**Indoor micro quadcopter with propeller guard**

**Who and why**
- First-time pilots, 14 and over, flying in living rooms. They hit walls and furniture, so the aircraft must shrug off bumps.
- We are a toy brand and sell it boxed with our existing handset and charging lead.

**Targets**
- Fits a box tray 145 x 145 mm and 55 mm deep, ready to fly.
- Flying mass under 45 g.
- Full thrust at least twice its weight.
- 5.4 minutes (0.09 h) of mixed flying per charge; the pack will say "over 5 minutes".
- Radio range 30 m on the 2.4 GHz band.
- Bumps a flat wall at 1 m/s, tilted up to 20 degrees: no blade touches the wall and nothing breaks.
- Survives a flat 1 m drop onto a hard floor.
- 300 charges.
- The pilot can tell nose from tail in the air, and can see when charging ends.

**Must work with**
- Our charging lead: plain 5 V, ending in a two-pole JST PH plug, 2.0 mm pitch.

**Use and service**
- Dry rooms only.
- Our repair desk changes a motor or the battery without soldering.

**Volume and cost**
- 100,000 a year.
- Retail 25 dollars; factory cost no more than 7 dollars, without handset.

**Who makes it**
- A contract toy factory with its own tool room. It moulds plastics and rubber, blow moulds, die casts, stamps, turns, prints and assembles. Electronics, motors, batteries, fasteners, foam, textiles and packaging come from regional suppliers.

## Design

### What the mass has to lift and survive

I budget 39 g, of which the four motors take 13.1 g and the cell 6.5 g. The weight is 0.039 x 9.81 = 0.38 N, so the brief asks for 0.77 N of thrust. The two crash cases are:

- Wall at 1 m/s: ½ x 0.039 x 1² = 0.0195 J into the guard.
- Flat drop from 1 m: 0.38 J in all. Motors and rotors stand over the feet, so only the middle, about 15 g, bends the arms: 0.147 J.

### Choosing the layout

| Choice | Taken | Alternative | Why the alternative loses |
|---|---|---|---|
| Motor | Brushed coreless, 7 x 20 mm | Brushless | Six switches a motor instead of one, 24 against 4; the 7 dollar limit rules it out |
| Drive | Direct, 52.6 mm propeller | Geared, 61 mm propeller, the largest for the tray | Induced power falls only 14% (26.3/30.5), and each corner gains a gear pair, a second shaft and bearings |
| Guard | One cloverleaf band | A closed ring round each propeller | About 770 mm of band instead of 500 mm; the extra lies inboard, where no wall reaches |
| Cell | Crosswise under the floor | Lengthwise | Its 30 mm box would cover the cradle screws, 14.2 mm fore and aft |

The 61 mm propeller driven directly also fails. At a given speed its torque grows with the fifth power of the diameter, so it would load the same motor to about 2.2 A, or nearly 9 A for four, and the cell gives 7.5 A.

The motors stand on a 64 mm square. Neighbouring propeller discs are 64 - 52.6 = 11.4 mm apart. Diagonal rotors turn alike and neighbours turn opposite ways, so their torques cancel in the hover.

### Thrust, current and 5.4 minutes

At 3.7 V I expect 22,000 rpm, 1.8 A and 0.23 N from each rotor. That makes 0.92 N, or 2.4 times the weight.

| Per motor | Needed | Available |
|---|---|---|
| Hover torque | 0.76 A x 0.7 = 0.53 mN m | 0.7 mN m continuous |
| Full throttle torque | 1.8 A x 0.7 = 1.26 mN m | 1.26 mN m peak |

Four motors at full throttle draw 7.2 A. A 250 mAh lithium polymer cell rated 30C gives 7.5 A, only 4% above my estimate, and a full cell starts at 4.2 V, which raises the draw. Before release the controller must hold each motor to 1.8 A at full throttle too, not only when starting or blocked, and the cell's voltage at 7.2 A is to be measured. With 90% of the cell used at an average of 2.5 A, flight lasts 0.25 x 0.9 / 2.5 = 0.09 h.

The motor's own bushes carry the shaft. A blow on the hub could drive the shaft through the motor's end cap, so an aluminium sleeve is bonded to it 0.3 mm above the can. As drawn, though, the shaft meets the can's end after 0.05 mm. For the sleeve to land first, its gap and shim must be made smaller than the bought motor's end play, which is to be measured.

### Keeping blades off the wall

The band's flange reaches 32 mm from each motor axis and the blade tip 26.3 mm. The band lies below the blades, so tilt eats into that 5.7 mm. At 20 degrees about 3 mm is left. At the four corners, bumpers rise to the full height of 47.5 mm.

Stopping the aircraft within 3 mm means a peak near 2 x 0.0195 / 0.003 = 13 N. I estimate that a bumper yields at 14 N and the thin band at 7 N. A side-on hit shares the load between two lobes, 6.5 N each, too near the band's estimated 7 N to rely on. A hit on one lobe beside its bumper does not share it, and may bend the band. If the aircraft grows to the 45 g limit, the blow is ½ x 0.045 x 1² = 0.0225 J and its peak 2 x 0.0225 / 0.003 = 15 N, more than the bumpers' 14 N as well, and side-on 7.5 N a lobe, more than the band's 7 N. Before release the band and the bumpers need heavier sections that take this within the 3 mm without yielding; their sizes are to be worked out, and they add mass.

The guard is a separate nylon piece with twelve pins pressed into the frame, so a bent one is replaced alone, once the propellers are off.

### Arms that carry load, leads and light

Each arm is a channel open downward, with 0.95 mm walls. Two motor leads run in it, and a translucent cover closes it. The arm's side walls continue across the body floor as 1.2 mm ribs, so bending passes to the opposite arm.

The covers are also the lamps. Four amber LEDs under the board shine into light guides on the covers, and the arms glow in flight and until charging ends. White propellers in front and black ones behind, with black feet in front and orange behind, tell nose from tail.

The motors enter their pods from below. Two sprung fingers, 6.8 mm apart, grip the 7 mm can and hook over its top. Ledges on the cover hold it from beneath.

### Pieces at 100,000 a year

Every plastic piece repays a mould at this volume.

| Piece | Material | Process | What that asks of the shape |
|---|---|---|---|
| Frame | ABS | Injection moulding | Channels and motor bores open downward; no slides |
| Canopy | ABS | Injection moulding | 1.05 mm wall; two slides for the side keyholes |
| Guard | PA6 | Injection moulding | Stepped parting; one gate a lobe |
| Battery cradle | ABS | Injection moulding | Open-topped tray with draft |
| Arm cover, 4 | PC | Injection moulding | Two slides for the snap loops and the stud's neck |
| Foot, 4 | Silicone | Rubber moulding | One hollow, stripped off its pin |
| Propeller, 4 | PP | Injection moulding | Two hands, each run in two colours; blades 0.85 mm thick at mid-chord |
| Shaft sleeve, 4 | Aluminium 6061-T6 | Turning | All cuts from one end |
| Cell pad, 2 | Foam | Die cutting | Plain strip |
| Flight board | FR4, 0.8 mm | Etched, placed and reflowed | Cut corners where the motor leads rise |

Motors, cell, connectors, charging adaptor, switch and the four 1.4 x 4 mm tapping screws are bought.

### Plugs instead of solder

Each motor has a 2.5 A plug and the cell a 9 A plug, all on top of the board and open to the fingers once the canopy is off. The charging socket is a micro USB B, rated for 10,000 matings, because a PH socket is not rated for 300. It sits under the board's tail, with its tabs soldered through it. The frame's rear wall holds it on both sides, 0.1 to 0.13 mm clear, so that a sideways pull does not work on the solder alone. The charger is on the board because the lead brings plain 5 V. The aerial is 31 mm of wire, a quarter wave at 2.4 GHz.

A short adaptor, with a PH socket at one end and a micro USB plug at the other, is to be fitted to the charging lead at packing; it has yet to be drawn. A shrink sleeve over the PH joint keeps it there, so only the micro USB pair is parted after a charge. The plug's grip is at most 10 mm wide, to enter the canopy's 10.6 mm notch, and rises 2 mm above the plug's middle, which leaves 0.4 mm under the switch's lever.

### Building and mending it

1. Push the motors up into the frame, press their leads into the arms, and pass the plugs through the floor.
2. Put feet on the covers and snap the covers on.
3. Lower the board between the leads, drive two screws and plug in the motors.
4. Screw on the cradle with cell and pads, and plug in the cell.
5. Press on the canopy, then the guard.
6. Bond the sleeves over a shim thinner than the motor's end play and press on the propellers, with each motor backed up from below.

To change a motor, the propeller, canopy, cradle and one cover come off. Spare motors can come with the sleeve bonded on, since it is 4.4 mm across and passes the 5.6 mm opening between the hooks.

### Check against the brief

None of the changes needed before release is in the model yet: it still has the present band, bumpers, feet, arms, sleeve gap, current limits, cell and cradle, and no charging adaptor.

| Target | Verdict |
|---|---|
| Tray 145 x 145 x 55 mm | Met: 128 x 128 x 47.5 mm; the taller feet must keep it under 55 mm |
| Under 45 g | 39 g estimated, which leaves just under 6 g for a heavier guard, feet, arms and cell; to be tested |
| Thrust twice the weight | 2.4 times by estimate at 39 g, but only 0.92 / (0.045 x 9.81) = 2.1 times at 45 g; to be tested at the final mass |
| 5.4 minutes | 5.4 by estimate at 39 g, with no reserve, so the heavier guard, feet and arms will bring it under the target. Before release a larger cell must make up for them, in a deeper cradle that still clears the floor in the drop; to be tested |
| 30 m range | To be tested with the existing handset, whose radio protocol you must tell us before the radio is settled |
| Wall bump | Missed beside the bumpers, where 13 N meets a band that yields at 7 N, and at 45 g on the bumpers too, 15 N against 14 N, and side-on, 7.5 N a lobe against 7 N. Clearance about 3 mm before the guard gives; strength elsewhere to be tested |
| 1 m drop | Missed. I estimate that the arms yield at 7.6 N a foot after 4.4 mm: 4 x ½ x 7.6 x 0.0044 = 0.067 J, about 0.45 m. Deeper arms would add mass, so before release taller, softer feet must take part of the blow, for which the tray leaves 55 - 47.5 = 7.5 mm, and deeper arms only the rest; both sizes are to be worked out |
| 300 charges | The charging socket is rated for 10,000 matings against the 300 needed. Brush life over 300 x 0.09 = 27 h and the cell's capacity after 300 charges are to be tested |
| Nose, tail and charge visible | Colours and glowing arms provided; visibility in flight to be tested |
| Charging lead | Open: the charger on board takes 5 V, but the lead's PH plug doesn't fit the micro USB socket until the adaptor is added, wired to the lead's polarity, which we must ask you for |
| Dry rooms | Met: no seals; the body is open at the rear |
| Service without soldering | Met: plugs and two screws |
| 7 dollars | Not costed. Brushed motors, direct drive and a frame mould without slides serve it; the larger cell, the micro USB socket and the adaptor work against it, so the parts must be priced before release |

design.py (build123d, millimetres) builds the pieces and their assembly, and ends with product, the parts list, where each made piece names the folder of its shop programs. Part 1 of 2:

FILE: design.py
"""Micro quadcopter with a cloverleaf propeller guard. +y is forward."""

from functools import cache
from math import atan2, cos, degrees, hypot, radians, sin, sqrt, tan

from build123d import *


# Layout. Sizes of an arm are measured from its motor's axis, x outward; heights from the floor.
MOTOR_PITCH = 64
REACH = MOTOR_PITCH / sqrt(2)
CORNERS = {"front right": 45, "front left": 135, "rear left": 225, "rear right": 315}
HANDS = dict(zip(CORNERS, "BABA"))  # seen from above, A turns clockwise and B anticlockwise
HEIGHT = 47.5
WALL = 0.95
DRAFT = 1
SHUT_OFF = 3  # lean of the faces on which a mould's halves meet
PLAY = 0.2  # between mouldings that latch or trap one another
ROOT_R = 0.3  # where a wall meets a floor or flange

# Coreless motor 7 x 20 with a long 1 mm shaft
MOTOR_D, MOTOR_L, MOTOR_TOP = 7, 20, 35
SHAFT_D, SHAFT_OUT = 1, 10
MOTOR_BOTTOM = MOTOR_TOP - MOTOR_L
END_CAP_IN, LEAD_EXIT = 0.4, 1.4  # the end cap lies inside the rim; the leads leave it so far from the axis
SLEEVE_D, SLEEVE_L, SLEEVE_GAP, SLEEVE_CHAMFER = 4.4, 4.2, 0.3, 0.2
SLEEVE_BORE = 1.05  # room for retaining compound
RELIEF_D, RELIEF_L, DRILL_POINT = 3.3, 1.7, 118  # keeps the compound off the motor's bearing, and leads the shaft in

# Propeller
HUB_D, HUB_FOOT_D, HUB_TOP_D = 4.8, 4.5, 3
HUB_BOTTOM = MOTOR_TOP + SLEEVE_GAP + SLEEVE_L
HUB_BELT = (42.7, 45.6)
HUB_BORE, HUB_RIB_D, HUB_GRIP, HUB_LEAD_IN = 1.1, 0.4, 0.06, 0.3  # three crush ribs hold the shaft with about 20 N
HUB_VENT_D, HUB_BORE_TOP = 0.8, MOTOR_TOP + SHAFT_OUT + 0.5
BLADE_R = 26.3
BLADE_PLAN = [(0.6, 2.1), (5, 3.2), (12, 4.5), (19, 5), (23, 4.5), (25.4, 2.6)]  # radius, half chord
BLADE_ROWS = [(0, 2.4, 30, 44.2), (7, 3.7, 23, 43.9), (14, 4.8, 18, 43.6), (21, 5, 14, 43.5), (28, 5, 11, 43.5)]  # radius, half chord, blade angle, height
BLADE_T, BLADE_EDGE, CAMBER = 0.85, 0.5, 0.25  # so that PP fills it
BLADE_HEADING = {"front right": -1, "front left": 183, "rear left": 179, "rear right": -1}
PIPS = {"A": 1, "B": 2}
PIP_D, PIP_H, PIP_PITCH, BLADE_PIP_X, ARM_PIP_X = 0.8, 0.25, 1.3, BLADE_ROWS[1][0], -12.7

# Frame: pods
POD_BOTTOM, POD_NOTCH, POD_TOP = 13.4, 28.2, 36.6
POD_R = (5, 4.75, 4.6)  # at the bottom, the notch and the top
POD_BORE, POD_MOUTH, POD_SEAT = 7.25, 7.6, 6.8  # the fingers spring out over the can
HOOK_BORE = 5.6
RIB_DEPTH, RIB_ROWS = 0.7, [(POD_BOTTOM + 0.5, 3.9, 0.5), (MOTOR_BOTTOM + 0.3, 3.53, 0.5), (POD_NOTCH, 3.45, 1.8)]  # four crush ribs up to the notches: height, crest, width
NOTCH_ANGLE = (104, 120)  # at its floor and at the fingers' tips
SOCKET_R, SOCKET_ANGLE = 6.5, 79  # one socket for the guard faces outward, and one lies to each side
SOCKET_AT = (SOCKET_R * cos(radians(SOCKET_ANGLE)), SOCKET_R * sin(radians(SOCKET_ANGLE)))
SOCKET_D, SOCKET_NECK, SOCKET_NECK_L, SOCKET_BOTTOM, SOCKET_TOP = 3.3, 2.6, 2.4, 23.5, POD_NOTCH
PIN_D, PIN_L, PIN_SEAT, PIN_GRIP = 1.9, 4, 2.6, 0.05  # hexagonal: only its corners touch the round socket, and hold with about 10 N
CATCH_X, CATCH_W, CATCH_OUT, CATCH_Z = -2.6, 1.4, 6.05, (14.2, 15.6)
GATE_AT = (MOTOR_PITCH / 2 + (POD_MOUTH / 2 + POD_R[0]) / 2, MOTOR_PITCH / 2)  # x and y from the middle, on the rims of two opposite pods
GATE_POCKET_W, GATE_SINK, GATE_POCKET_LEAN = 2.4, 0.6, 20  # the gates' marks stay clear of the arm covers' seats

# Frame: arms
ARM_ROOT = 17  # from the middle
ARM_TOP_AT_POD, ARM_FALL = 17.5, 15
ARM_TOP_W, ARM_LEAN, ARM_EDGE = 4.6, 8, 1.1
BELLY_Z, BELLY_FLAT, BELLY_R = 20, 16, 52  # the underside is flat so far from the middle, then an arc
WINDOW_X, WINDOW_L, WINDOW_W = -17.3, 6.3, 1.8
ROOT_BLEND, ROOT_BLEND_R = ((16, 6), (24.5, 2.4)), 14  # an arm flares into the body's front or rear wall: along and across the arm at both ends
GUSSET_T, GUSSET_TOP, GUSSET_END = 1, 24.3, -11.5
KEEPER_X = (WINDOW_X - 4.1, WINDOW_X + 4.1)  # slotted webs that hold the leads against the walls, clear of the cover's fin
KEEPER_W, KEEPER_LIFT, KEEPER_SLOT = 2.1, 0.2, 1.1  # width between the slots, height over the cover, depth of the slots

# Frame: body
BODY_PLAN = [(9.5, 18), (13.9, 13), (13.9, -13), (10, -19.5)]  # right half, front to rear
BODY_TOP, FLOOR_TOP, BODY_WALL = 24.8, 21.2, 1.25
PEG_D, PEG_Z, PEG_OUT = 1.7, 21, 16.6
BARB_W, BARB_OUT, BARB_Z = 2.8, 14.65, (20.1, 21.9)  # at each peg's root
ROOT_WINDOW_AT, ROOT_WINDOW_W = 11.5, 3.7  # the way up for a motor's plug and the light guide
SPAR_T, SPAR_TOP, SPAR_RISE = 1.2, (23.4, 24.2), (10, 13)  # the arms' side walls run on across the floor, rising toward the roots
CELL_WAY_X, CELL_WAY_W = -8.6, 6.6  # the cell's plug comes up through the floor and past the board, left of this
BOSS_D, PILOT_D = 3.2, 1.1  # for 1.4 mm tapping screws
BOARD_SCREWS = [(0, 9), (0, -9)]
CRADLE_SCREWS = [(0, 14.2), (0, -14.2)]
CRADLE_PEGS, CRADLE_PEG_D = [(-2.9, 14.2), (2.9, -14.2)], 1.2

# Canopy
CANOPY_WALL = 1.05
CANOPY_PLAN = [(7.5, 22.5, 6), (15.2, 17.5, 5), (15.2, -19.5, 14), (8.4, -28.2, 4)]  # right half: corner and its radius
CANOPY_ROWS = [  # y, half width of the middle panel, heights of its crown and its edge, height of the shoulder at SHOULDER_X
    (-30, 9, 21.8, 20.2, 11), (-24, 9.6, 28.2, 26.8, 17.3), (-18, 9.4, 31.3, 30.1, 22), (-12, 8.3, 33.2, 32.2, 24.6),
    (-6, 7.3, 34.3, 33.6, 25.7), (0, 7, 34.8, 34.1, 26.3), (6, 7.1, 34.5, 33.8, 26.3), (12, 7.6, 33.5, 32.8, 25.3),
    (18, 8.2, 30, 29.2, 21.8), (24, 8.5, 24, 23, 15.5)]
SHOULDER_X, SHOULDER_BULGE, SHOULDER_R = 16, 1, 2
CANOPY_RIM, SKIRT_BOTTOM = 22.2, 17.2
SKIRT_EDGE = [(10, 18.8), (10.8, 23.2), (14, 23.2), (14, CANOPY_RIM)]  # y and z of its end, beside an arm
BROW_Y, BROW_L, BROW_W, BROW_H = 13.4, 7, 16.4, 0.3
PANEL_SINK = 0.3  # the middle panel lies below the side bands, from the brow to the tail
TAIL_NOTCH_Y, TAIL_NOTCH_W = -21.4, 10.6
KEYHOLE_D, KEYHOLE_NECK, KEYHOLE_MOUTH = BARB_W + PLAY, PEG_D + PLAY, 3.4

# Guard
BAND_R, BAND_T, BAND_BOTTOM, BAND_TOP = 30.2, 0.7, 36.6, 40
FLANGE_R, FLANGE_T = 32, 0.65
BEND_R = 6.8  # to the middle of the band's wall
BEND_SPAN = BAND_R + BAND_T / 2 + BEND_R
BEND_AT = MOTOR_PITCH / 2 + sqrt(BEND_SPAN**2 - (MOTOR_PITCH / 2) ** 2)
TIE_AT, TIE_W = 47.9, 1
BUMPER_W = (16.8, 13.6, 6.6)  # at the band, at the band's top, at its own top
BUMPER_FACE = ((29.9, 33), (30.4, HEIGHT))  # its inner face: radius and height
BUMPER_BACK, TAB_R, TAB_W = 31.2, 33.8, 12
NECK_W, NECK_FLARE, KNEE_R = 4.6, 3.6, 26.5
STRUT_T, STRUT_H, STRUT_FALL_X = 0.8, 1.4, (9, 20)  # level with the collar, then falling to that height
STRUT_ROOT_W, STRUT_ROOT_X = 2.6, (8.5, 11.5)  # the middle strut is wide over its pin, and narrows between these
STRUT_PATH = [SOCKET_AT, (8, 4.6), (14, 3.4), (26.3, 1.75)]
WEB_X, KNEE_WEB_X, WEB_T = (7, 13.5), 22, 0.65
KEEL_T, KEEL_BACK, KEEL_DEPTH = 1.5, 32.1, (3.4, 1.4)  # depth at the pod and at the knee
COLLAR_R, COLLAR_T, COLLAR_TOP, APRON_BOTTOM = 4.9, 0.9, 30.2, 25.2
APRON_ANGLES = (19, 60)  # between the sockets
PIN_HEAD_D = 2.3

# Arm cover and foot
COVER_T, COVER_W = 1.05, 5.8
CUP_BOTTOM, CUP_FOOT_R = 9.4, 3.6
LOOP_Y, LOOP_T, LOOP_W, LOOP_BOTTOM, LOOP_TOP = 5.5, 1.1, 3.8, 10.9, 17
LEDGE_Y, LEDGE_W = (2.4, 3.4), 1.8  # outside the leads, however the can is turned
STUD_D, STUD_L, STUD_BARB_D, STUD_NECK_L = 2.6, 4, 3.3, 2
FOOT_R, FOOT_TIP_R = 3.3, 1
FOOT_STRETCH, FOOT_CUSHION = 0.3, 2.5  # on the stud's neck; hollow under the stud
LED_AT = 12.7  # from the middle, under the board
GUIDE_T, GUIDE_HEAD, GUIDE_TOP, GUIDE_SLOPE = 1.4, 1.6, 24.3, 45  # light guide from the LED down into the cover
FIN_EDGE = 0.35

# Cell 702025 and its cradle: the bay takes the 27 mm pack with 0.5 mm at each end
CELL_L, CELL_W, CELL_T, CELL_HEAD = 25, 20, 7, 2  # pouch, and the protection board beyond it
CRADLE_L, CRADLE_W, CRADLE_BOTTOM, CRADLE_R = 30, 23.2, 10.6, 2.4
CRADLE_STEP = (BODY_PLAN[1][0], SKIRT_BOTTOM - PLAY)  # x and z: its ends pass under the canopy's skirts
EAR_W, EAR_L = 9, 16.6
VENTS, VENT_PITCH, VENT_SIZE = 4, 6.2, (19.5, 4.7)
PAD_SIZE, PAD_CORNER, PAD_T, PAD_Y = (18, 3.5), 1, 2, 5.5  # two strips, which also take up the cell's swelling
CELL_Z = CRADLE_BOTTOM + WALL

# Flight board
BOARD_T, BOARD_Z = 0.8, 25.2
BOARD_PLAN = [(8.5, 17.5), (8.5, 11.7), (11.8, 8.4), (11.8, -8.4), (8.5, -11.7), (8.5, -17.6), (5, -17.6), (5, -23.8)]  # right half; the leads rise at its cut corners
BOARD_HOLE_D, AERIAL_HOLE_D, BOARD_CORNER_R = 1.6, 0.7, 0.6
BOARD_TOP = BOARD_Z + BOARD_T
SWITCH_AT, SWITCH_SIZE = (0, -21.8), (9, 3.6, 1.8)
LEVER_SIZE, LEVER_TRAVEL = (2, 2, 1.2), 2
AERIAL_AT, AERIAL_L, AERIAL_Z = (7, 15.9), 31, 29.3  # a quarter wave at 2.4 GHz

# Side-entry connectors: poles, pitch, width, height, and how far behind and before the pins the housing ends
CELL_CONNECTOR = (2, 2, 5.4, 3.8, 1.35, 6.25)
CHARGE_CONNECTOR = (2, 6.9, 7.5, 2.6, 0.75, 4.75)  # micro USB B; the pins here are its shell's two tabs, soldered through the board
CHARGE_MOUTH, CHARGE_MOUTH_DEPTH = [(2.7, 0.4), (3.45, 1.1), (3.45, 2.2)], 4  # right half of its opening
CHARGE_TONGUE = (3.6, 0.6)
PIN_HOLES = {CELL_CONNECTOR: 1, CHARGE_CONNECTOR: 0.75}
HOUSING_WALL, PLUG_DEPTH, PLUG_OUT, PLUG_GRIP, CONTACT = 0.45, 3, 1.3, 0.06, 0.3
CELL_SOCKET_X, CHARGE_SOCKET_Y = 1.2, -19.2  # their pins
CHARGE_WAY_W = CHARGE_CONNECTOR[2] + PLAY  # the frame's rear wall holds the socket on both sides

# Motor connector Molex Pico-EZmate, 2 poles: the plug is pressed down into its socket, and its leads leave sideways
MOTOR_SOCKET_AT, MOTOR_POLE_PITCH = 10.5, 1.2
MOTOR_SOCKET_SIZE, MOTOR_SOCKET_BACK, MOTOR_SOCKET_FLOOR = (4.2, 4.5, 1.4), 2, 0.3
MOTOR_PLUG_SIZE, MOTOR_PLUG_BACK, MOTOR_BLADE = (3, 3.9, 1.25), 1.3, (CONTACT, 1.2, 0.8)

# Tapping screw 1.4 x 4, pan head
SCREW_D, SCREW_L, SCREW_HEAD_D, SCREW_HEAD_H = 1.4, 4, 2.7, 1.15

# Leads
MOTOR_LEAD_D, CELL_LEAD_D, AERIAL_D = 0.7, 1.3, 0.6  # AWG 28, 22 and 30
LEAD_BEND = 3.1  # diameters
LEAD_RISE_AT = 15.7  # from the middle, where a motor's leads stand upright beside the board

LOW = (Align.CENTER, Align.CENTER, Align.MIN)
FROM_ORIGIN = (Align.MIN, Align.CENTER, Align.MIN)


def both_sides(half):
    """A whole outline from its right half."""
    return [(x, y) for x, y, *_ in half] + [(-x, y) for x, y, *_ in reversed(half)]


def corner(angle):
    """The place of an arm's own coordinates."""
    return Rot(0, 0, angle) * Pos(REACH, 0, 0)


def arm_top(x):
    return ARM_TOP_AT_POD - x * tan(radians(ARM_FALL))


def belly_z(x):
    return max(BELLY_Z - BELLY_R + sqrt(BELLY_R**2 - max(REACH + x - BELLY_FLAT, 0) ** 2), POD_BOTTOM)


@cache
def belly(drop=0):
    """All that lies under the frame, or under a skin of thickness drop on its underside."""
    far, radius, centre = 2 * REACH, BELLY_R - drop, BELLY_Z - BELLY_R
    run = BELLY_FLAT + sqrt(radius**2 - (POD_BOTTOM - drop - centre) ** 2)
    with BuildPart() as under:
        for turn, mode in ((45, Mode.ADD), (135, Mode.INTERSECT)):
            with BuildSketch(Plane.XZ.rotated((0, 0, turn))):
                with BuildLine():
                    Polyline((0, BELLY_Z - drop), (0, 0), (far, 0), (far, POD_BOTTOM - drop), (run, POD_BOTTOM - drop))
                    RadiusArc((run, POD_BOTTOM - drop), (BELLY_FLAT, BELLY_Z - drop), -radius)
                    Line((BELLY_FLAT, BELLY_Z - drop), (0, BELLY_Z - drop))
                make_face()
                mirror(about=Plane.YZ)
            extrude(amount=far, both=True, mode=mode)
    return under.part


@cache
def arm_bar(grow, start, end):
    """An arm's sloping bar from x = start to end, larger all round by grow, and running far down."""
    depth, half, top = 10, ARM_TOP_W / 2 + grow, arm_top(start) + grow / cos(radians(ARM_FALL))
    flare = half + (depth + grow) * tan(radians(ARM_LEAN)) - grow * tan(radians(ARM_LEAN))
    half -= grow * tan(radians(ARM_LEAN))
    with BuildPart() as bar:
        with BuildSketch(Plane.YZ.offset(start)) as section:
            Polygon((-flare, top - depth), (flare, top - depth), (half, top), (-half, top), align=None)
            fillet(section.vertices().group_by(Axis.Y)[-1], max(ARM_EDGE + grow, 0.2))
        extrude(amount=(end - start) / cos(radians(ARM_FALL)), dir=(cos(radians(ARM_FALL)), 0, -sin(radians(ARM_FALL))))
    return bar.part


def socket_places():
    """The guard's three sockets on a pod, x pointing away from the motor."""
    return [Rot(0, 0, angle) * Pos(SOCKET_R, 0, 0) for angle in (-SOCKET_ANGLE, 0, SOCKET_ANGLE)]


def pip_row(hand):
    return [(k - (PIPS[hand] - 1) / 2) * PIP_PITCH for k in range(PIPS[hand])]


@cache
def pip(sunk):
    """A hand mark, which starts so far under z = 0."""
    with BuildPart() as mark:
        with Locations((0, 0, -sunk)):
            Cone(PIP_D / 2 + 0.1, PIP_D / 2 - 0.05, sunk + PIP_H, align=LOW)
    return mark.part


@cache
def pod_room():
    """The motor's way into its pod from below, up to the hooks."""
    with BuildPart() as room:
        with BuildSketch(Plane.XZ):
            Polygon((0, POD_BOTTOM - 2), (POD_MOUTH / 2 + 0.3, POD_BOTTOM - 2), (POD_MOUTH / 2 + 0.3, POD_BOTTOM), (POD_MOUTH / 2, POD_BOTTOM + 0.4),
                    (POD_BORE / 2, POD_NOTCH + 1), (POD_SEAT / 2 + 0.03, MOTOR_TOP - 3.4), (POD_SEAT / 2, MOTOR_TOP - 0.4), (POD_SEAT / 2 - 0.4, MOTOR_TOP), (0, MOTOR_TOP), align=None)
        revolve(axis=Axis.Z)
        for angle in CORNERS.values():
            for z, crest, width in RIB_ROWS:
                with BuildSketch(Plane.XY.rotated((0, 0, angle)).offset(z)):
                    Polygon((crest, 0), (crest + RIB_DEPTH, -width / 2), (crest + RIB_DEPTH, width / 2), align=None)
            loft(ruled=True, mode=Mode.SUBTRACT)
    return room.part


@cache
def pod_notch():
    """One of the two notches that leave a pod's fingers."""
    with BuildPart() as notch:
        for z, angle in zip((POD_NOTCH, POD_TOP + 0.5), NOTCH_ANGLE):
            with BuildSketch(Plane.XY.offset(z)):
                Polygon(*[(r, side * r * tan(radians(angle / 2))) for r, side in ((1, -1), (6, -1), (6, 1), (1, 1))], align=None)
        loft(ruled=True)
    return notch.part


@cache
def under_socket():
    """What lies under a socket's neck."""
    with BuildPart() as shadow:
        with BuildSketch(Plane.YZ):
            spread = (SOCKET_BOTTOM - POD_BOTTOM) * tan(radians(SHUT_OFF))
            Polygon(*both_sides([(SOCKET_NECK / 2 + spread, POD_BOTTOM), (SOCKET_NECK / 2, SOCKET_BOTTOM)]), align=None)
        extrude(amount=-SOCKET_NECK_L)
    return shadow.part


@cache
def guard_socket():
    """About its own axis, with the pod toward -x."""
    axis, bore = -SOCKET_R, (PIN_D - PIN_GRIP) / 2
    with BuildPart() as boss:
        with Locations((axis, 0, POD_BOTTOM)):  # a land that drafts the pod's wall under the socket
            Cone(POD_R[0] + 0.02, POD_R[0] + 0.12, SOCKET_BOTTOM - POD_BOTTOM, align=LOW)
        add(under_socket(), mode=Mode.INTERSECT)
        with BuildSketch(Plane.XY.offset(SOCKET_BOTTOM)):
            Rectangle(SOCKET_NECK_L, SOCKET_NECK, align=(Align.MAX, Align.CENTER))
        extrude(amount=SOCKET_TOP - SOCKET_BOTTOM, taper=0.7)
        with Locations((0, 0, SOCKET_BOTTOM)):
            Cone(SOCKET_D / 2, SOCKET_D / 2 - 0.05, SOCKET_TOP - SOCKET_BOTTOM, align=LOW)
        with BuildSketch(Plane.XZ):
            Polygon((0, SOCKET_BOTTOM), (bore - 0.1, SOCKET_BOTTOM), (bore, SOCKET_TOP - PIN_SEAT), (bore, SOCKET_TOP - 0.3), (bore + 0.15, SOCKET_TOP), (0, SOCKET_TOP), align=None)
        revolve(axis=Axis.Z, mode=Mode.SUBTRACT)
    return boss.part


@cache
def gusset():
    toe, head = (GUSSET_END, arm_top(GUSSET_END) - 0.1), (0.4 - POD_R[1], GUSSET_TOP)
    with BuildPart() as rib:
        with BuildSketch(Plane.XZ):
            with BuildLine():
                Polyline(toe, (head[0], arm_top(head[0]) - 0.3), head)
                SagittaArc(toe, head, -0.5)
            make_face()
        extrude(amount=GUSSET_T, both=True)
        with BuildSketch(Plane.XY.offset(GUSSET_TOP)):
            Rectangle(REACH, GUSSET_T)
        extrude(amount=ARM_TOP_AT_POD - GUSSET_TOP, taper=-DRAFT, mode=Mode.INTERSECT)
    return rib.part


@cache
def root_blend():
    """On an arm's left side, under the canopy's rim."""
    wide, narrow = [(r - REACH, half) for r, half in ROOT_BLEND]
    with BuildPart() as blend:
        with BuildSketch(Plane.XY.offset(CANOPY_RIM - PLAY)):
            with BuildLine():
                Polyline(narrow, (narrow[0], 0), (wide[0], 0), wide)
                RadiusArc(wide, narrow, -ROOT_BLEND_R)
            make_face()
        extrude(amount=BELLY_Z - 1 - CANOPY_RIM)
    return blend.part


@cache
def pilot_hole(depth):
    """The cored hole for a tapping screw, running down from its mouth."""
    with BuildPart() as pin:
        with BuildSketch(Plane.XZ):
            Polygon((0, 0), (0, -depth), (PILOT_D / 2 - 0.03, -depth), (PILOT_D / 2 + 0.03, -0.2), (SCREW_D / 2 + 0.05, 0), align=None)
        revolve(axis=Axis.Z)
    return pin.part


@cache
def arm_with_pod():
    with BuildPart() as arm:
        with BuildSketch(Plane.XZ) as profile:  # pod, with the hooks over the motor's top edge
            Polygon((0, POD_BOTTOM), (POD_R[0], POD_BOTTOM), (POD_R[1], POD_NOTCH), (POD_R[2], POD_TOP), (HOOK_BORE / 2, POD_TOP), (HOOK_BORE / 2, MOTOR_TOP - 1), (0, MOTOR_TOP - 1), align=None)
            fillet(profile.vertices().group_by(Axis.Y)[-1], 0.8)
        revolve(axis=Axis.Z)
        with PolarLocations(0, 2):
            add(pod_notch(), mode=Mode.SUBTRACT)
        add(arm_bar(0, ARM_ROOT - REACH, -2))
        add(gusset())
        with Locations(*socket_places()):
            add(guard_socket())
        with BuildSketch(Plane.YZ.offset(CATCH_X)):  # catches for the cover's loops, ramped below
            Polygon((3.8, CATCH_Z[0]), (LOOP_Y - 0.2, CATCH_Z[0]), (CATCH_OUT, CATCH_Z[1] - 0.4), (CATCH_OUT, CATCH_Z[1]), (3.8, CATCH_Z[1]), align=None)
            mirror(about=Plane.YZ)
        extrude(amount=CATCH_W / 2, both=True)
    return arm.part


@cache
def wire_channel():
    with BuildPart() as channel:
        add(arm_bar(-WALL, ARM_ROOT - REACH - 2, -2.5))
        for x in KEEPER_X:
            low, half = belly_z(x) + KEEPER_LIFT, KEEPER_W / 2
            with BuildSketch(Plane.YZ.offset(x)):
                Polygon(*both_sides([(half - 0.35, low), (half, low + 0.4), (half, low + KEEPER_SLOT), (ARM_TOP_W, low + KEEPER_SLOT), (ARM_TOP_W, BODY_TOP)]), align=None)
            extrude(amount=WALL / 2, both=True, mode=Mode.SUBTRACT)
    return channel.part


@cache
def spar():
    """One of the ribs that carry an arm's bending through the body to the opposite arm."""
    (low, high), (start, end) = SPAR_TOP, SPAR_RISE
    with BuildPart() as rib:
        with BuildSketch(Plane.XZ.offset(ROOT_WINDOW_W / 2)):
            Polygon(*both_sides([(REACH, BELLY_Z), (REACH, high), (end, high), (start, low)]), align=None)
        extrude(amount=SPAR_T)
        with BuildSketch(Plane.XY.offset(FLOOR_TOP)):
            with Locations((0, -(ROOT_WINDOW_W + SPAR_T) / 2)):
                Rectangle(2 * REACH, SPAR_T)
        extrude(amount=high - FLOOR_TOP, taper=DRAFT, mode=Mode.INTERSECT)
    return rib.part


@cache
def body_room():
    with BuildPart() as room:
        with BuildSketch(Plane.XY.offset(FLOOR_TOP)):
            Polygon(*both_sides(BODY_PLAN)[::-1], align=None)
            offset(amount=-BODY_WALL, kind=Kind.INTERSECTION)
        extrude(amount=BODY_TOP - BELLY_Z + 1, taper=-0.7)
        with PolarLocations(0, 4, 45):
            add(spar(), mode=Mode.SUBTRACT)
    return room.part


@cache
def gate_pocket():
    """A shallow notch across a pod's bottom rim."""
    with BuildPart() as pocket:
        with BuildSketch(Plane.XY.offset(POD_BOTTOM)):
            with Locations(GATE_AT):
                Rectangle(GATE_POCKET_W, GATE_POCKET_W)
        extrude(amount=GATE_SINK, taper=GATE_POCKET_LEAN)
    return pocket.part


@cache
def make_frame():
    rear = BODY_PLAN[-1][1]
    with BuildPart() as frame:
        with BuildSketch(Plane.XY.offset(BELLY_Z - 1)):
            Polygon(*both_sides(BODY_PLAN)[::-1], align=None)
        extrude(amount=BODY_TOP - BELLY_Z + 1, taper=0.7)
        with Locations(*map(corner, CORNERS.values())):
            add(arm_with_pod())
        for angle in (45, 225):
            blend = corner(angle) * root_blend()
            add(blend)
            mirror(blend, about=Plane.YZ)
        with Locations((0, 0, BODY_TOP)):
            Box(REACH, REACH, 2, align=LOW, mode=Mode.SUBTRACT)
        add(body_room(), mode=Mode.SUBTRACT)
        add(belly(), mode=Mode.SUBTRACT)
        with Locations(*map(corner, CORNERS.values())):
            add(wire_channel(), mode=Mode.SUBTRACT)
            add(pod_room(), mode=Mode.SUBTRACT)
        with PolarLocations(0, 2):
            add(gate_pocket(), mode=Mode.SUBTRACT)
        with BuildSketch(Plane.XY.offset(BELLY_Z - 1)):  # windows for the covers' fins
            with PolarLocations(REACH + WINDOW_X, 4, 45):
                RectangleRounded(WINDOW_L, WINDOW_W, 0.6)
        extrude(amount=BODY_TOP - BELLY_Z + 1, mode=Mode.SUBTRACT)
        for name, angle in CORNERS.items():
            with Locations(*[corner(angle) * Pos(ARM_PIP_X, y, arm_top(ARM_PIP_X)) for y in pip_row(HANDS[name])]):
                add(pip(0.3))
        with BuildSketch(Plane.XY.offset(FLOOR_TOP)):  # ways for leads and plugs
            with PolarLocations(ROOT_WINDOW_AT, 4, 45):
                RectangleRounded(ARM_ROOT - ROOT_WINDOW_AT, ROOT_WINDOW_W, 0.6, align=(Align.MIN, Align.CENTER))
            with Locations((CELL_WAY_X, 0)):
                RectangleRounded(BODY_PLAN[1][0] - BODY_WALL + CELL_WAY_X, CELL_WAY_W, 0.6, align=(Align.MAX, Align.CENTER))
            with Locations(*CRADLE_PEGS):
                Circle(CRADLE_PEG_D / 2 + 0.1)
        extrude(amount=-2 * WALL, mode=Mode.SUBTRACT)
        for places, top in ((BOARD_SCREWS, BOARD_Z), (CRADLE_SCREWS, BODY_TOP)):  # screw bosses
            with BuildSketch(Plane.XY.offset(FLOOR_TOP)):
                with Locations(*places):
                    Circle(BOSS_D / 2)
            extrude(amount=top - FLOOR_TOP, taper=DRAFT)
        with Locations(*[(x, y, BOARD_Z) for x, y in BOARD_SCREWS]):
            add(pilot_hole(BOARD_Z - FLOOR_TOP), mode=Mode.SUBTRACT)
        with Locations(*[Location((x, y, BELLY_Z), (180, 0, 0)) for x, y in CRADLE_SCREWS]):
            add(pilot_hole(BODY_TOP - BELLY_Z), mode=Mode.SUBTRACT)
        with BuildSketch(Plane.XZ.offset(-rear - 0.09)):  # rests that carry the board's tail and keep it straight
            edge = BOARD_PLAN[-1][0] + PLAY + 0.1
            Polygon(*both_sides([(edge + 1, BODY_TOP), (edge + 1, BOARD_TOP), (edge, BOARD_TOP), (edge, BOARD_Z)]), align=None)
        extrude(amount=-WALL)
        sill = BOARD_Z - CHARGE_CONNECTOR[3] - PLAY
        with BuildSketch(Plane.XY.offset(sill)):  # seat of the charging socket, right through the rear wall
            with Locations((0, rear)):
                Rectangle(CHARGE_WAY_W, 4 * BODY_WALL)
        extrude(amount=BOARD_TOP - sill, taper=-0.7, mode=Mode.SUBTRACT)
        with BuildSketch(Plane.YZ.offset(BODY_PLAN[1][0] - 0.5)):  # pegs for the canopy
            with Locations((0, PEG_Z)):
                Circle(PEG_D / 2)
        peg = extrude(amount=PEG_OUT - BODY_PLAN[1][0] + 0.5)
        mirror(peg, about=Plane.YZ)
        with BuildSketch(Plane.XZ):  # barbs: the canopy's skirts spread over their ramps and snap in beneath
            root = BODY_PLAN[1][0] - 0.2
            Polygon((root, BARB_Z[0]), (BARB_OUT, BARB_Z[0]), (BARB_OUT, BARB_Z[0] + 0.4), (root, BARB_Z[1]), align=None)
            mirror(about=Plane.YZ)
        extrude(amount=BARB_W / 2, both=True)
    return frame.part


@cache
def canopy_roof(wall=0):
    """All that lies under the canopy's top, or under its inner face."""
    rows = CANOPY_ROWS
    with BuildPart() as roof:
        for k, (y, panel, crown, edge, shoulder) in enumerate(rows):
            a, b = rows[max(k - 1, 0)], rows[min(k + 1, len(rows) - 1)]
            fall = 1.25 * (b[3] - a[3]) / (b[0] - a[0])  # the steep ends keep their wall
            lean = atan2(edge - shoulder, SHOULDER_X - panel)
            middle = ((panel + SHOULDER_X) / 2 + SHOULDER_BULGE * sin(lean), (edge + shoulder) / 2 + SHOULDER_BULGE * cos(lean))
            down, sunk = wall * hypot(1, fall), PANEL_SINK if wall else 0
            inward = [Vector(-0.3 * wall, -down - sunk), Vector(-wall * sin(lean), -down * cos(lean)) * hypot(1, fall * cos(lean)), Vector(-wall, -down * 0.5)]
            arc = [Vector(p) + v for p, v in zip(((panel, edge), middle, (SHOULDER_X, shoulder)), inward)]
            other = [Vector(-p.X, p.Y) for p in arc]
            with BuildSketch(Plane.XZ.offset(-y)):
                with BuildLine():
                    Spline(*other[::-1], (0, crown - down - sunk), *arc)
                    Polyline(arc[2], (arc[2].X, 5), (other[2].X, 5), other[2])
                make_face()
        loft()
    return roof.part


@cache
def canopy_prism(wall=0):
    """The canopy's outline seen from above, with its draft."""
    with BuildPart() as prism:
        with BuildSketch(Plane.XY.offset(SKIRT_BOTTOM - 1 - wall)) as plan:
            Polygon(*both_sides(CANOPY_PLAN)[::-1], align=None)
            for x, y, radius in CANOPY_PLAN:
                fillet([v for v in plan.vertices() if hypot(abs(v.X) - x, v.Y - y) < 0.01], radius)
            if wall:
                offset(amount=-wall)
        extrude(amount=22, taper=0.7)
    return prism.part


@cache
def canopy_brow():
    """The raised panel over the nose."""
    with BuildPart() as brow:
        with Locations((0, 0, BROW_H)):
            add(canopy_roof())
        with BuildSketch(Plane.XY.offset(CANOPY_RIM)):
            with Locations((0, BROW_Y)):
                RectangleRounded(BROW_W, BROW_L, 1, align=(Align.CENTER, Align.MIN))
        extrude(amount=HEIGHT, mode=Mode.INTERSECT)
    return brow.part


@cache
def canopy_panel():
    """What is sunk between the side bands."""
    edge = [(panel, y) for y, panel, *_ in CANOPY_ROWS]
    with BuildPart() as sunk:
        with BuildSketch(Plane.XY.offset(CANOPY_RIM)):
            with BuildLine():
                right, left = Spline(*edge), Spline(*[(-x, y) for x, y in edge])
                Line(right @ 0, left @ 0)
                Line(right @ 1, left @ 1)
            make_face()
            with Locations((0, BROW_Y + 0.4)):
                Rectangle(REACH, REACH - 2, align=(Align.CENTER, Align.MAX), mode=Mode.INTERSECT)
        extrude(amount=HEIGHT - CANOPY_RIM, dir=(0, 0, 1))
        with Locations((0, 0, -PANEL_SINK)):
            add(canopy_roof(), mode=Mode.SUBTRACT)
    return sunk.part


@cache
def canopy_body(wall=0):
    with BuildPart() as body:
        add(canopy_roof(wall))
        add(canopy_prism(wall), mode=Mode.INTERSECT)
        fillet(body.faces().sort_by(Axis.Z)[-1].edges(), SHOULDER_R - wall)
        if not wall:
            add(canopy_brow())
            add(canopy_panel(), mode=Mode.SUBTRACT)
    return body.part


@cache
def canopy_underside():
    """All that lies under the canopy's rim, with the gaps for the arms."""
    with BuildPart() as under:
        with BuildSketch(Plane.YZ):
            with BuildLine():
                outline = Polyline(*both_sides([*SKIRT_EDGE, (REACH, CANOPY_RIM), (REACH, 0)]))
                ThreePointArc(outline @ 1, (0, SKIRT_BOTTOM), outline @ 0)
            make_face()
        extrude(amount=REACH, both=True)
        with Locations(*map(corner, CORNERS.values())):
            add(arm_bar(PLAY, ARM_ROOT - REACH - 1, -18))
    return under.part


@cache
def keyholes(depth=3):
    with BuildPart() as holes:
        with BuildSketch(Plane.YZ.offset(BODY_PLAN[1][0] - 0.5)):
            with BuildLine():
                half, ledge = KEYHOLE_D / 2, BARB_Z[0] - 0.05
                Polyline((-half, PEG_Z), (-half, ledge), (half, ledge), (half, PEG_Z))
                ThreePointArc((half, PEG_Z), (0, PEG_Z + half), (-half, PEG_Z))
            make_face()
            Polygon(*both_sides([(KEYHOLE_MOUTH / 2, SKIRT_BOTTOM - 0.5), (KEYHOLE_NECK / 2, PEG_Z - 1.8), (KEYHOLE_NECK / 2, PEG_Z)]), align=None)
        extrude(amount=depth)
        mirror(about=Plane.YZ)
    return holes.part


@cache
def tail_notch():
    with BuildPart() as notch:
        with BuildSketch(Plane.XY.offset(CANOPY_RIM - 1)):
            with Locations((0, TAIL_NOTCH_Y)):
                RectangleRounded(TAIL_NOTCH_W, 12, 0.8, align=(Align.CENTER, Align.MAX))
        extrude(amount=14, taper=-DRAFT)
    return notch.part


@cache
def make_canopy():
    with BuildPart() as canopy:
        add(canopy_body())
        add(canopy_body(CANOPY_WALL), mode=Mode.SUBTRACT)
        add(canopy_underside(), mode=Mode.SUBTRACT)
        add(tail_notch(), mode=Mode.SUBTRACT)
        add(keyholes(), mode=Mode.SUBTRACT)
    return canopy.part


def band_section(flip=False):
    """The band's L section about a motor's axis, or about the centre of an inward bend."""
    points = [(BAND_R, BAND_BOTTOM), (FLANGE_R, BAND_BOTTOM), (FLANGE_R, BAND_BOTTOM + FLANGE_T), (BAND_R + BAND_T + 0.05, BAND_BOTTOM + FLANGE_T), (BAND_R + BAND_T, BAND_TOP), (BAND_R + 0.05, BAND_TOP)]
    with BuildSketch() as section:
        Polygon(*([(BEND_SPAN - r, z) for r, z in reversed(points)] if flip else points), align=None)
        fillet(section.vertices().group_by(Axis.Y)[1].sort_by(Axis.X, reverse=flip)[0], ROOT_R)
    return section.sketch


@cache
def bumper():
    (face_r, face_z), top = BUMPER_FACE
    knee = (KNEE_R, SOCKET_TOP + STRUT_H)
    with BuildPart() as pad:
        with BuildSketch(Plane.XZ.rotated((0, 0, -20))):
            Polygon((KNEE_R - 0.6, SOCKET_TOP), (KNEE_R + 0.4, SOCKET_TOP), (BUMPER_BACK - 0.5, face_z - 0.7), (BUMPER_BACK - 0.4, BAND_BOTTOM), (BUMPER_BACK, BAND_BOTTOM),
                    (BUMPER_BACK - 0.15, HEIGHT), top, (face_r, face_z), knee, (KNEE_R - 0.6, knee[1]), align=None)
        revolve(axis=Axis.Z, revolution_arc=40)
        with BuildSketch(Plane.YZ) as outline:
            with BuildLine():
                side = Polyline((0, SOCKET_TOP), (NECK_W / 2, SOCKET_TOP), (NECK_W / 2, BAND_BOTTOM - 1), (BUMPER_W[0] / 2, BAND_BOTTOM),
                                (BUMPER_W[0] / 2 - 0.05, BAND_TOP + 0.2), (BUMPER_W[1] / 2, BAND_TOP + 0.2))
                flank = SagittaArc(side @ 1, (BUMPER_W[2] / 2, HEIGHT), -0.15)
                Polyline(flank @ 1, (0, HEIGHT), side @ 0)
            make_face()
            mirror(about=Plane.YZ)
            fillet(outline.vertices().group_by(Axis.Y)[-1], 1.2)
            fillet(outline.vertices().group_by(Axis.Y)[1], NECK_FLARE)
        extrude(amount=TAB_R, mode=Mode.INTERSECT)
        with BuildSketch(Plane.XY.offset(BAND_BOTTOM)) as tab:  # flat tab that meets a wall first
            with Locations(Rot(0, 0, 180)):
                Circle(TAB_R)
            Circle(BAND_R + BAND_T / 2, mode=Mode.SUBTRACT)
            Polygon((BAND_R - 1, -BUMPER_W[0] / 2 - 1), (TAB_R + 0.5, -TAB_W / 2 + 0.4), (TAB_R + 0.5, TAB_W / 2 - 0.4), (BAND_R - 1, BUMPER_W[0] / 2 + 1), align=None, mode=Mode.INTERSECT)
            fillet(tab.vertices().group_by(Axis.X)[-1], 2)
        extrude(amount=FLANGE_T)
    return pad.part


@cache
def guard_pin():
    with BuildPart() as pin:
        for z, d in ((SOCKET_TOP - PIN_L, PIN_D - 0.5), (SOCKET_TOP - PIN_SEAT, PIN_D), (SOCKET_TOP - 0.2, PIN_D), (SOCKET_TOP, PIN_D + 0.2)):
            with BuildSketch(Plane.XY.offset(z)):
                RegularPolygon(d / 2, 6)
        loft(ruled=True)
        with Locations((0, 0, SOCKET_TOP)):
            Cylinder(PIN_HEAD_D / 2, COLLAR_TOP + 0.1 - SOCKET_TOP, align=LOW)
        fillet(pin.edges().group_by(Axis.Z)[-1], 0.4)
    return pin.part


@cache
def struts():
    with BuildPart() as three:
        with BuildSketch(Plane.XY.offset(SOCKET_TOP)):
            with BuildLine():
                Spline(*STRUT_PATH)
            trace(line_width=STRUT_T)
            mirror(about=Plane.XZ)
            with Locations((SOCKET_R, 0)):
                Rectangle(KNEE_R - SOCKET_R - 0.2, STRUT_T, align=(Align.MIN, Align.CENTER))
            root = [(COLLAR_R + COLLAR_T / 2, STRUT_ROOT_W / 2), (STRUT_ROOT_X[0], STRUT_ROOT_W / 2), (STRUT_ROOT_X[1], STRUT_T / 2)]
            Polygon(*[(x, -y) for x, y in root], *root[::-1], align=None)
        extrude(amount=COLLAR_TOP - SOCKET_TOP)
        with BuildSketch(Plane.XZ):
            Polygon((STRUT_FALL_X[0], COLLAR_TOP), (STRUT_FALL_X[1], SOCKET_TOP + STRUT_H), (TAB_R, SOCKET_TOP + STRUT_H), (TAB_R, COLLAR_TOP), align=None)
        extrude(amount=SOCKET_R, both=True, mode=Mode.SUBTRACT)
    return three.part


@cache
def guard_quarter():
    """One lobe with its bumper, struts, collar and pins, and the next inward bend."""
    half_bend = degrees(atan2(MOTOR_PITCH / 2, BEND_AT - MOTOR_PITCH / 2))
    half_lobe = 45 + half_bend
    with BuildPart() as quarter:
        with BuildSketch(Plane.XZ.rotated((0, 0, -half_lobe))):
            add(band_section())
        revolve(axis=Axis.Z, revolution_arc=2 * half_lobe)
        centre = (BEND_SPAN * cos(radians(half_lobe)), BEND_SPAN * sin(radians(half_lobe)), 0)
        with BuildSketch(Plane(centre, x_dir=-Vector(centre), z_dir=Vector(0, 0, 1).cross(Vector(centre)))):
            add(band_section(flip=True))
        revolve(axis=Axis(centre, (0, 0, -1)), revolution_arc=2 * half_bend)
        with BuildSketch(Plane(Location(centre, (0, 0, 45))).offset(BAND_BOTTOM)):  # tie across the bend
            with Locations((TIE_AT - BEND_AT, 0)):
                Rectangle(TIE_W, 2 * BEND_R)
            Circle(BEND_R, mode=Mode.INTERSECT)
        extrude(amount=FLANGE_T)
        add(bumper())
        add(struts())
        with BuildSketch(Plane.XY.offset(SOCKET_TOP)):  # two webs between them
            Polygon((WEB_X[0], -STRUT_PATH[1][1] - 0.2), (WEB_X[1], -STRUT_PATH[2][1]), (WEB_X[1], STRUT_PATH[2][1]), (WEB_X[0], STRUT_PATH[1][1] + 0.2), align=None)
            Polygon(*[(x, side * STRUT_PATH[-1][1] * grow) for x, side, grow in ((KNEE_WEB_X, -1, 1.3), (KNEE_R, -1, 1), (KNEE_R, 1, 1), (KNEE_WEB_X, 1, 1.3))], align=None)
        extrude(amount=WEB_T)
        (face_r, face_z), strut_top = BUMPER_FACE[0], SOCKET_TOP + STRUT_H
        with BuildSketch(Plane.XZ):
            heel, root, tip = SOCKET_R + SOCKET_D / 2 + 0.1, SOCKET_TOP - KEEL_DEPTH[0], SOCKET_TOP - KEEL_DEPTH[1]
            Polygon((heel, SOCKET_TOP), (heel + 0.05, root), (heel + 1, root), (KNEE_R + 0.8, tip), (KEEL_BACK - 0.1, face_z - 0.5), (KEEL_BACK, BAND_BOTTOM),
                    (face_r + 0.5, BAND_BOTTOM), (face_r + 0.5, face_z - 0.4), (KNEE_R, SOCKET_TOP), align=None)
        extrude(amount=KEEL_T / 2, both=True)
        for y in (-STRUT_PATH[-1][1], 0, STRUT_PATH[-1][1]):  # the struts go on as ribs up the neck
            with BuildSketch(Plane.XZ.offset(y)):
                Polygon((KNEE_R - 0.5, strut_top - 0.1), (KNEE_R + 0.5, strut_top - 0.1), (face_r + 0.4, face_z), (face_r + 0.2, face_z + 1.2), align=None)
            extrude(amount=STRUT_T / 2 - 0.02, both=True)
        near, far = APRON_ANGLES  # half collar and its two aprons
        for bottom, top, start, end in ((SOCKET_TOP, COLLAR_TOP, -SOCKET_ANGLE, SOCKET_ANGLE), (APRON_BOTTOM, SOCKET_TOP, near, far), (APRON_BOTTOM, SOCKET_TOP, -far, -near)):
            with BuildSketch(Plane.XZ.rotated((0, 0, start))):
                with Locations((COLLAR_R, bottom)):
                    Rectangle(COLLAR_T, top - bottom, align=Align.MIN)
            revolve(axis=Axis.Z, revolution_arc=end - start)
        with Locations(*socket_places()):
            add(guard_pin())
    return quarter.part


@cache
def make_guard():
    with BuildPart() as guard:
        with Locations(*map(corner, CORNERS.values())):
            add(guard_quarter())
    return guard.part


def blade_line(half, angle, height, lift, edge_lift):
    """Three points across a blade's section, from its trailing to its leading edge."""
    rise, stretch = half * tan(radians(angle)), 1 / cos(radians(angle))
    return [(-half, height - rise + edge_lift * stretch), (0, height + CAMBER + lift * stretch), (half, height + rise + edge_lift * stretch)]


@cache
def blade():
    with BuildPart() as wing:
        for x, half, angle, height in BLADE_ROWS:
            upper, lower = (blade_line(half + 0.3, angle, height, way * BLADE_T / 2, way * BLADE_EDGE / 2) for way in (1, -1))
            with BuildSketch(Plane.YZ.offset(x)):
                with BuildLine():
                    ThreePointArc(*upper)
                    Line(upper[2], lower[2])
                    ThreePointArc(*lower[::-1])
                    Line(lower[0], upper[0])
                make_face()
        loft()
        with BuildSketch(Plane.XY.offset(HUB_BOTTOM)):
            with BuildLine():
                edge = Spline(*[(x, -y) for x, y in BLADE_PLAN], (BLADE_R, 0), *BLADE_PLAN[::-1])
                Line(edge @ 1, edge @ 0)
            make_face()
        extrude(amount=HEIGHT - HUB_BOTTOM, mode=Mode.INTERSECT)
    return wing.part


@cache
def bare_propeller():
    """Hub and blades of the anticlockwise hand."""
    with BuildPart() as propeller:
        with BuildSketch(Plane.XZ):
            with BuildLine():
                Polyline((HUB_TOP_D / 2, HEIGHT), (0, HEIGHT), (0, HUB_BOTTOM), (HUB_FOOT_D / 2, HUB_BOTTOM), (HUB_D / 2, HUB_BELT[0]), (HUB_D / 2, HUB_BELT[1]))
                TangentArc((HUB_D / 2, HUB_BELT[1]), (HUB_TOP_D / 2, HEIGHT), tangent=(0, 1))
            make_face()
        revolve(axis=Axis.Z)
        with PolarLocations(0, 2):
            add(blade())
        with Locations(Location((0, 0, HUB_BOTTOM), (180, 0, 0))):
            CounterBoreHole(HUB_VENT_D / 2, HUB_BORE / 2, HUB_BORE_TOP - HUB_BOTTOM, HEIGHT - HUB_BOTTOM)
        with BuildSketch(Plane.XY.offset(HUB_BOTTOM)):
            with PolarLocations((SHAFT_D - HUB_GRIP + HUB_RIB_D) / 2, 3):
                Circle(HUB_RIB_D / 2)
        extrude(amount=HUB_BORE_TOP - HUB_BOTTOM)
        with Locations((0, 0, HUB_BOTTOM)):
            Cone(HUB_BORE / 2 + HUB_LEAD_IN, HUB_BORE / 2 - HUB_LEAD_IN, 2 * HUB_LEAD_IN, align=LOW, mode=Mode.SUBTRACT)
    return propeller.part


def blade_pips(hand):
    """The places of a hand's marks on the blade's upper face."""
    return [(BLADE_PIP_X + x, 0, BLADE_ROWS[1][3] + CAMBER + BLADE_T / 2 + 0.1) for x in pip_row(hand)]


@cache
def make_propeller_a():
    """Turns clockwise, seen from above."""
    with BuildPart() as propeller:
        add(mirror(bare_propeller(), about=Plane.XZ, mode=Mode.PRIVATE))
        with Locations(*blade_pips("A")):
            add(pip(0.4))
    return propeller.part


@cache
def make_propeller_b():
    """Turns anticlockwise, seen from above."""
    with BuildPart() as propeller:
        add(bare_propeller())
        with Locations(*blade_pips("B")):
            add(pip(0.4))
    return propeller.part


@cache
def make_shaft_sleeve():
    with BuildPart() as sleeve:
        Cylinder(SLEEVE_D / 2, SLEEVE_L, align=LOW)
        chamfer(sleeve.edges().filter_by(GeomType.CIRCLE), SLEEVE_CHAMFER)
        with Locations(Rot(180, 0, 0)):
            Hole(RELIEF_D / 2, RELIEF_L)
        with Locations(Location((0, 0, RELIEF_L), (180, 0, 0))):
            CounterSinkHole(SLEEVE_BORE / 2, RELIEF_D / 2, SLEEVE_L, DRILL_POINT)
    return sleeve.part


@cache
def cup_room():
    with BuildPart() as room:
        with BuildSketch(Plane.XZ):
            Polygon((0, CUP_BOTTOM + COVER_T), (CUP_FOOT_R - 0.7, CUP_BOTTOM + COVER_T), (POD_R[0] - COVER_T - 0.1, LOOP_BOTTOM + 1), (POD_R[0] - COVER_T, POD_BOTTOM + 1), (0, POD_BOTTOM + 1), align=None)
        revolve(axis=Axis.Z)
    return room.part


@cache
def loop_windows():
    with BuildPart() as windows:
        with Locations(*[(CATCH_X, side * (LOOP_Y + LOOP_T / 2), LOOP_BOTTOM + COVER_T) for side in (1, -1)]):
            Box(CATCH_W + 0.3, LOOP_T, CATCH_Z[1] + PLAY - LOOP_BOTTOM - COVER_T, align=LOW)
    return windows.part

@cache
def make_arm_cover():
    own = corner(45).inverse()
    with BuildPart() as cover:
        with Locations((BELLY_FLAT - REACH, 0, 0)):  # strip that shuts the wire channel
            Box(REACH - BELLY_FLAT - 2, COVER_W, BELLY_Z + 1, align=FROM_ORIGIN)
        add(own * belly(), mode=Mode.INTERSECT)
        add(own * belly(COVER_T), mode=Mode.SUBTRACT)
        with BuildSketch(Plane.XZ):  # cup under the pod, and the barbed stud for the foot
            tip, barb = CUP_BOTTOM - STUD_L, CUP_BOTTOM - STUD_NECK_L
            Polygon((0, tip), (STUD_D / 2 - 0.45, tip), (STUD_BARB_D / 2, barb - 0.4), (STUD_BARB_D / 2, barb), (STUD_D / 2, barb), (STUD_D / 2, CUP_BOTTOM), (CUP_FOOT_R, CUP_BOTTOM),
                    (POD_R[0] - 0.05, LOOP_BOTTOM + 0.6), (POD_R[0], POD_BOTTOM), (0, POD_BOTTOM), align=None)
        revolve(axis=Axis.Z)
        with BuildSketch(Plane.YZ.offset(CATCH_X)):  # snap loops on their brackets
            inner, outer = LOOP_Y, LOOP_Y + LOOP_T
            Polygon((0, LOOP_BOTTOM), (outer - 0.9, LOOP_BOTTOM), (outer, LOOP_BOTTOM + COVER_T), (outer - 0.05, LOOP_TOP), (inner + 0.05, LOOP_TOP),
                    (inner, LOOP_BOTTOM + COVER_T), (COVER_W / 2, LOOP_BOTTOM + COVER_T), (COVER_W / 2, POD_BOTTOM), (0, POD_BOTTOM), align=None)
            mirror(about=Plane.YZ)
        extrude(amount=LOOP_W / 2, both=True)
        add(loop_windows(), mode=Mode.SUBTRACT)
        add(cup_room(), mode=Mode.SUBTRACT)
        with BuildSketch(Plane.YZ):  # ledges under the motor's rim
            Polygon((LEDGE_Y[0] - 0.05, CUP_BOTTOM + 0.6), (LEDGE_Y[1], CUP_BOTTOM + 0.6), (POD_R[0] - 0.6, LOOP_BOTTOM + 1), (POD_R[0] - 0.6, POD_BOTTOM), (LEDGE_Y[1] + 0.1, POD_BOTTOM), (LEDGE_Y[1] + 0.05, MOTOR_BOTTOM), (LEDGE_Y[0], MOTOR_BOTTOM), align=None)
            mirror(about=Plane.YZ)
        extrude(amount=LEDGE_W / 2, both=True)
        add(light_fin())
        add(light_guide())
    return cover.part


def guide_underside():
    """x and z of the light guide's sloping underside, at the strip's end and under its head."""
    foot, head = (BELLY_FLAT - REACH, BELLY_Z - 0.6), LED_AT - GUIDE_HEAD / 2 - REACH
    return foot, (head, foot[1] + (foot[0] - head) * tan(radians(GUIDE_SLOPE)))


@cache
def light_guide():
    """It rises through the frame's floor to just under the board's LED, and leads the light into the strip."""
    foot, neck = guide_underside()
    brow = neck[0] + GUIDE_HEAD
    with BuildPart() as guide:
        with BuildSketch(Plane.XZ):
            Polygon(foot, (brow + (GUIDE_TOP - foot[1]) / tan(radians(GUIDE_SLOPE)), foot[1]), (brow, GUIDE_TOP), (neck[0], GUIDE_TOP), neck, align=None)
        extrude(amount=GUIDE_T / 2, both=True)
    return guide.part


@cache
def light_fin():
    """It carries the strip's light up to the window in the arm's top. Its rounded edge leads it past the leads and into the window."""
    with BuildPart() as fin:
        with BuildSketch(Plane.XY.offset(MOTOR_BOTTOM - 1)):
            with Locations((WINDOW_X, 0)):
                RectangleRounded(WINDOW_L - 0.05, WINDOW_W - 0.05, 0.65)
        extrude(amount=BODY_TOP - MOTOR_BOTTOM + 1, taper=0.7)
        add(corner(45).inverse() * belly(COVER_T / 2), mode=Mode.SUBTRACT)
        add(arm_bar(0.2, ARM_ROOT - REACH, -2), mode=Mode.INTERSECT)
        fillet(fin.faces().sort_by(Axis.Z)[-1].edges(), FIN_EDGE)
    return fin.part


@cache
def foot_room():
    """A neck that is stretched over the stud, a groove for its barb, and the hollow cushion."""
    neck, barb, floor = (STUD_D - FOOT_STRETCH) / 2, CUP_BOTTOM - STUD_NECK_L, CUP_BOTTOM - STUD_L - FOOT_CUSHION
    with BuildPart() as room:
        with BuildSketch(Plane.XZ):
            Polygon((0, floor), (neck - 0.3, floor), (neck, CUP_BOTTOM - STUD_L), (STUD_BARB_D / 2, barb - 0.5), (STUD_BARB_D / 2, barb), (neck, barb),
                    (neck, CUP_BOTTOM - 0.3), (neck + 0.3, CUP_BOTTOM), (0, CUP_BOTTOM), align=None)
        revolve(axis=Axis.Z)
    return room.part


@cache
def make_foot():
    with BuildPart() as foot:
        with BuildSketch(Plane.XZ) as profile:
            with BuildLine():
                Polyline((FOOT_TIP_R, 0), (0, 0), (0, CUP_BOTTOM), (FOOT_R, CUP_BOTTOM))
                SagittaArc((FOOT_TIP_R, 0), (FOOT_R, CUP_BOTTOM), -0.5)
            make_face()
            fillet(profile.vertices().group_by(Axis.Y)[0].sort_by(Axis.X)[-1], 0.8)
        revolve(axis=Axis.Z)
        add(foot_room(), mode=Mode.SUBTRACT)
    return foot.part


@cache
def cradle_room():
    with BuildPart() as room:
        with BuildSketch(Plane.XY.offset(BELLY_Z)):
            RectangleRounded(CRADLE_L - 2 * WALL, CRADLE_W - 2 * WALL, CRADLE_R - WALL)
        extrude(amount=CELL_Z - BELLY_Z, taper=0.7)
        fillet(room.edges().group_by(Axis.Z)[0], ROOT_R)
    return room.part


@cache
def make_battery_cradle():
    with BuildPart() as cradle:
        with BuildSketch(Plane.XY.offset(BELLY_Z)):
            RectangleRounded(CRADLE_L, CRADLE_W, CRADLE_R)
        extrude(amount=CRADLE_BOTTOM - BELLY_Z, taper=0.7)
        fillet(cradle.edges().group_by(Axis.Z)[0], 0.8)
        with BuildSketch(Plane.XY.offset(BELLY_Z)):  # ears
            RectangleRounded(EAR_W, 2 * EAR_L, 1.5)
        extrude(amount=-WALL)
        add(cradle_room(), mode=Mode.SUBTRACT)
        with Locations(*[(x, y, BELLY_Z) for x, y in CRADLE_SCREWS]):
            Hole(BOARD_HOLE_D / 2, WALL)
        with Locations(*[(x, y, BELLY_Z) for x, y in CRADLE_PEGS]):
            Cylinder(CRADLE_PEG_D / 2, 1.2, align=LOW)
        chamfer(cradle.edges().group_by(Axis.Z)[-1], 0.25)
        with BuildSketch(Plane.XY.offset(BELLY_Z - COVER_T - PLAY)):  # the rim's low corners trap the arm covers
            with PolarLocations(BELLY_FLAT + 2, 4, 45):
                Rectangle(8, COVER_W + 2 * PLAY)
        extrude(amount=2, mode=Mode.SUBTRACT)
        with PolarLocations(CRADLE_STEP[0], 2):
            with Locations((0, 0, CRADLE_STEP[1])):
                Box(2, CRADLE_W + 1, BELLY_Z - CRADLE_STEP[1], align=FROM_ORIGIN, mode=Mode.SUBTRACT)
        with BuildSketch(Plane.XY.offset(CRADLE_BOTTOM)):  # vents
            with GridLocations(VENT_PITCH, 0, VENTS, 1):
                SlotOverall(*VENT_SIZE, rotation=90)
        extrude(amount=WALL, mode=Mode.SUBTRACT)
    return cradle.part


@cache
def make_motor_can():
    with BuildPart() as can:
        with Locations((0, 0, -MOTOR_L)):
            Cylinder(MOTOR_D / 2, MOTOR_L, align=LOW)
        fillet(can.edges().group_by(Axis.Z)[-1], 0.5)
        with Locations((0, 0, -MOTOR_L)):
            Cylinder(MOTOR_D / 2 - 0.5, END_CAP_IN, align=LOW, mode=Mode.SUBTRACT)
        Hole(SHAFT_D / 2 + 0.03, MOTOR_L - 2)
    return can.part


@cache
def make_motor_shaft():
    with BuildPart() as shaft:
        with Locations((0, 0, 2.05 - MOTOR_L)):
            Cylinder(SHAFT_D / 2, MOTOR_L - 2.05 + SHAFT_OUT, align=LOW)
        chamfer(shaft.edges().group_by(Axis.Z)[-1], 0.1)
    return shaft.part


@cache
def make_cell():
    with BuildPart() as cell:
        with Locations((CELL_HEAD / 2, 0, 0)):
            Box(CELL_L, CELL_W, CELL_T, align=LOW)
        fillet(cell.edges().filter_by(Axis.X), 1.8)
        fillet(cell.faces().sort_by(Axis.X)[-1].edges(), 0.8)
    return cell.part


@cache
def make_cell_protection():
    with BuildPart() as head:
        with Locations((-CELL_L / 2, 0, CELL_T / 2)):
            Box(CELL_HEAD, CELL_W - 2, CELL_T - 2)
        fillet(head.faces().sort_by(Axis.X)[0].edges(), 0.5)
    return head.part


@cache
def make_cell_pad():
    with BuildPart() as pad:
        with BuildSketch():
            RectangleRounded(*PAD_SIZE, PAD_CORNER)
        extrude(amount=PAD_T)
    return pad.part


# A socket's own y is the way its leads leave. All but the charging socket stand on top of the board, open to the fingers once the canopy is off.
MOTOR_SOCKETS = [Rot(0, 0, angle) * Pos(MOTOR_SOCKET_AT, 0, BOARD_TOP) * Rot(0, 0, -90) for angle in CORNERS.values()]
CELL_SOCKET = Pos(CELL_SOCKET_X, 0, BOARD_TOP) * Rot(0, 0, 90)
CHARGE_SOCKET = Pos(0, CHARGE_SOCKET_Y, BOARD_Z) * Rot(180, 0, 0)


def pin_row(connector):
    poles, pitch = connector[:2]
    return [(k - (poles - 1) / 2) * pitch for k in range(poles)]


def plug_section(connector, grip=0):
    """A plug seen from its end, with the rib that keys it."""
    width, height = connector[2:4]
    with BuildSketch() as section:
        with Locations((0, height / 2)):
            Rectangle(width - 2 * HOUSING_WALL + grip, height - 2 * HOUSING_WALL)
        with Locations((0, height - HOUSING_WALL / 2)):
            Rectangle(width / 4, HOUSING_WALL)
    return section.sketch


def socket(connector):
    """It stands on z = 0 with its mouth toward +y."""
    width, height, back, mouth = connector[2:]
    with BuildPart() as housing:
        with Locations((0, (mouth - back) / 2, 0)):
            Box(width, mouth + back, height, align=LOW)
        with BuildSketch(Plane.XZ.offset(-mouth)):
            add(plug_section(connector))
        extrude(amount=PLUG_DEPTH, mode=Mode.SUBTRACT)
        with Locations(*[(x, mouth - PLUG_DEPTH / 2 - 0.4, height / 2) for x in pin_row(connector)]):
            Box(CONTACT, PLUG_DEPTH - 0.8, CONTACT)
        with Locations(*[(x, 0, -BOARD_T - 0.8) for x in pin_row(connector)]):  # solder pins
            Box(CONTACT, CONTACT, BOARD_T + 0.8, align=LOW)
    return housing.part


def plug(connector):
    height, mouth = connector[3], connector[5]
    with BuildPart() as housing:
        with BuildSketch(Plane.XZ.offset(-mouth - PLUG_OUT)):
            add(plug_section(connector, PLUG_GRIP))
        extrude(amount=PLUG_DEPTH + PLUG_OUT)
        with Locations((0, mouth + PLUG_OUT - 0.3, height / 2)):  # flange for the fingernails
            Box(connector[2], 0.6, height - 2 * HOUSING_WALL)
        with Locations(*[(x, mouth - PLUG_DEPTH / 2, height / 2) for x in pin_row(connector)]):
            Box(CONTACT, PLUG_DEPTH, CONTACT, mode=Mode.SUBTRACT)
    return housing.part
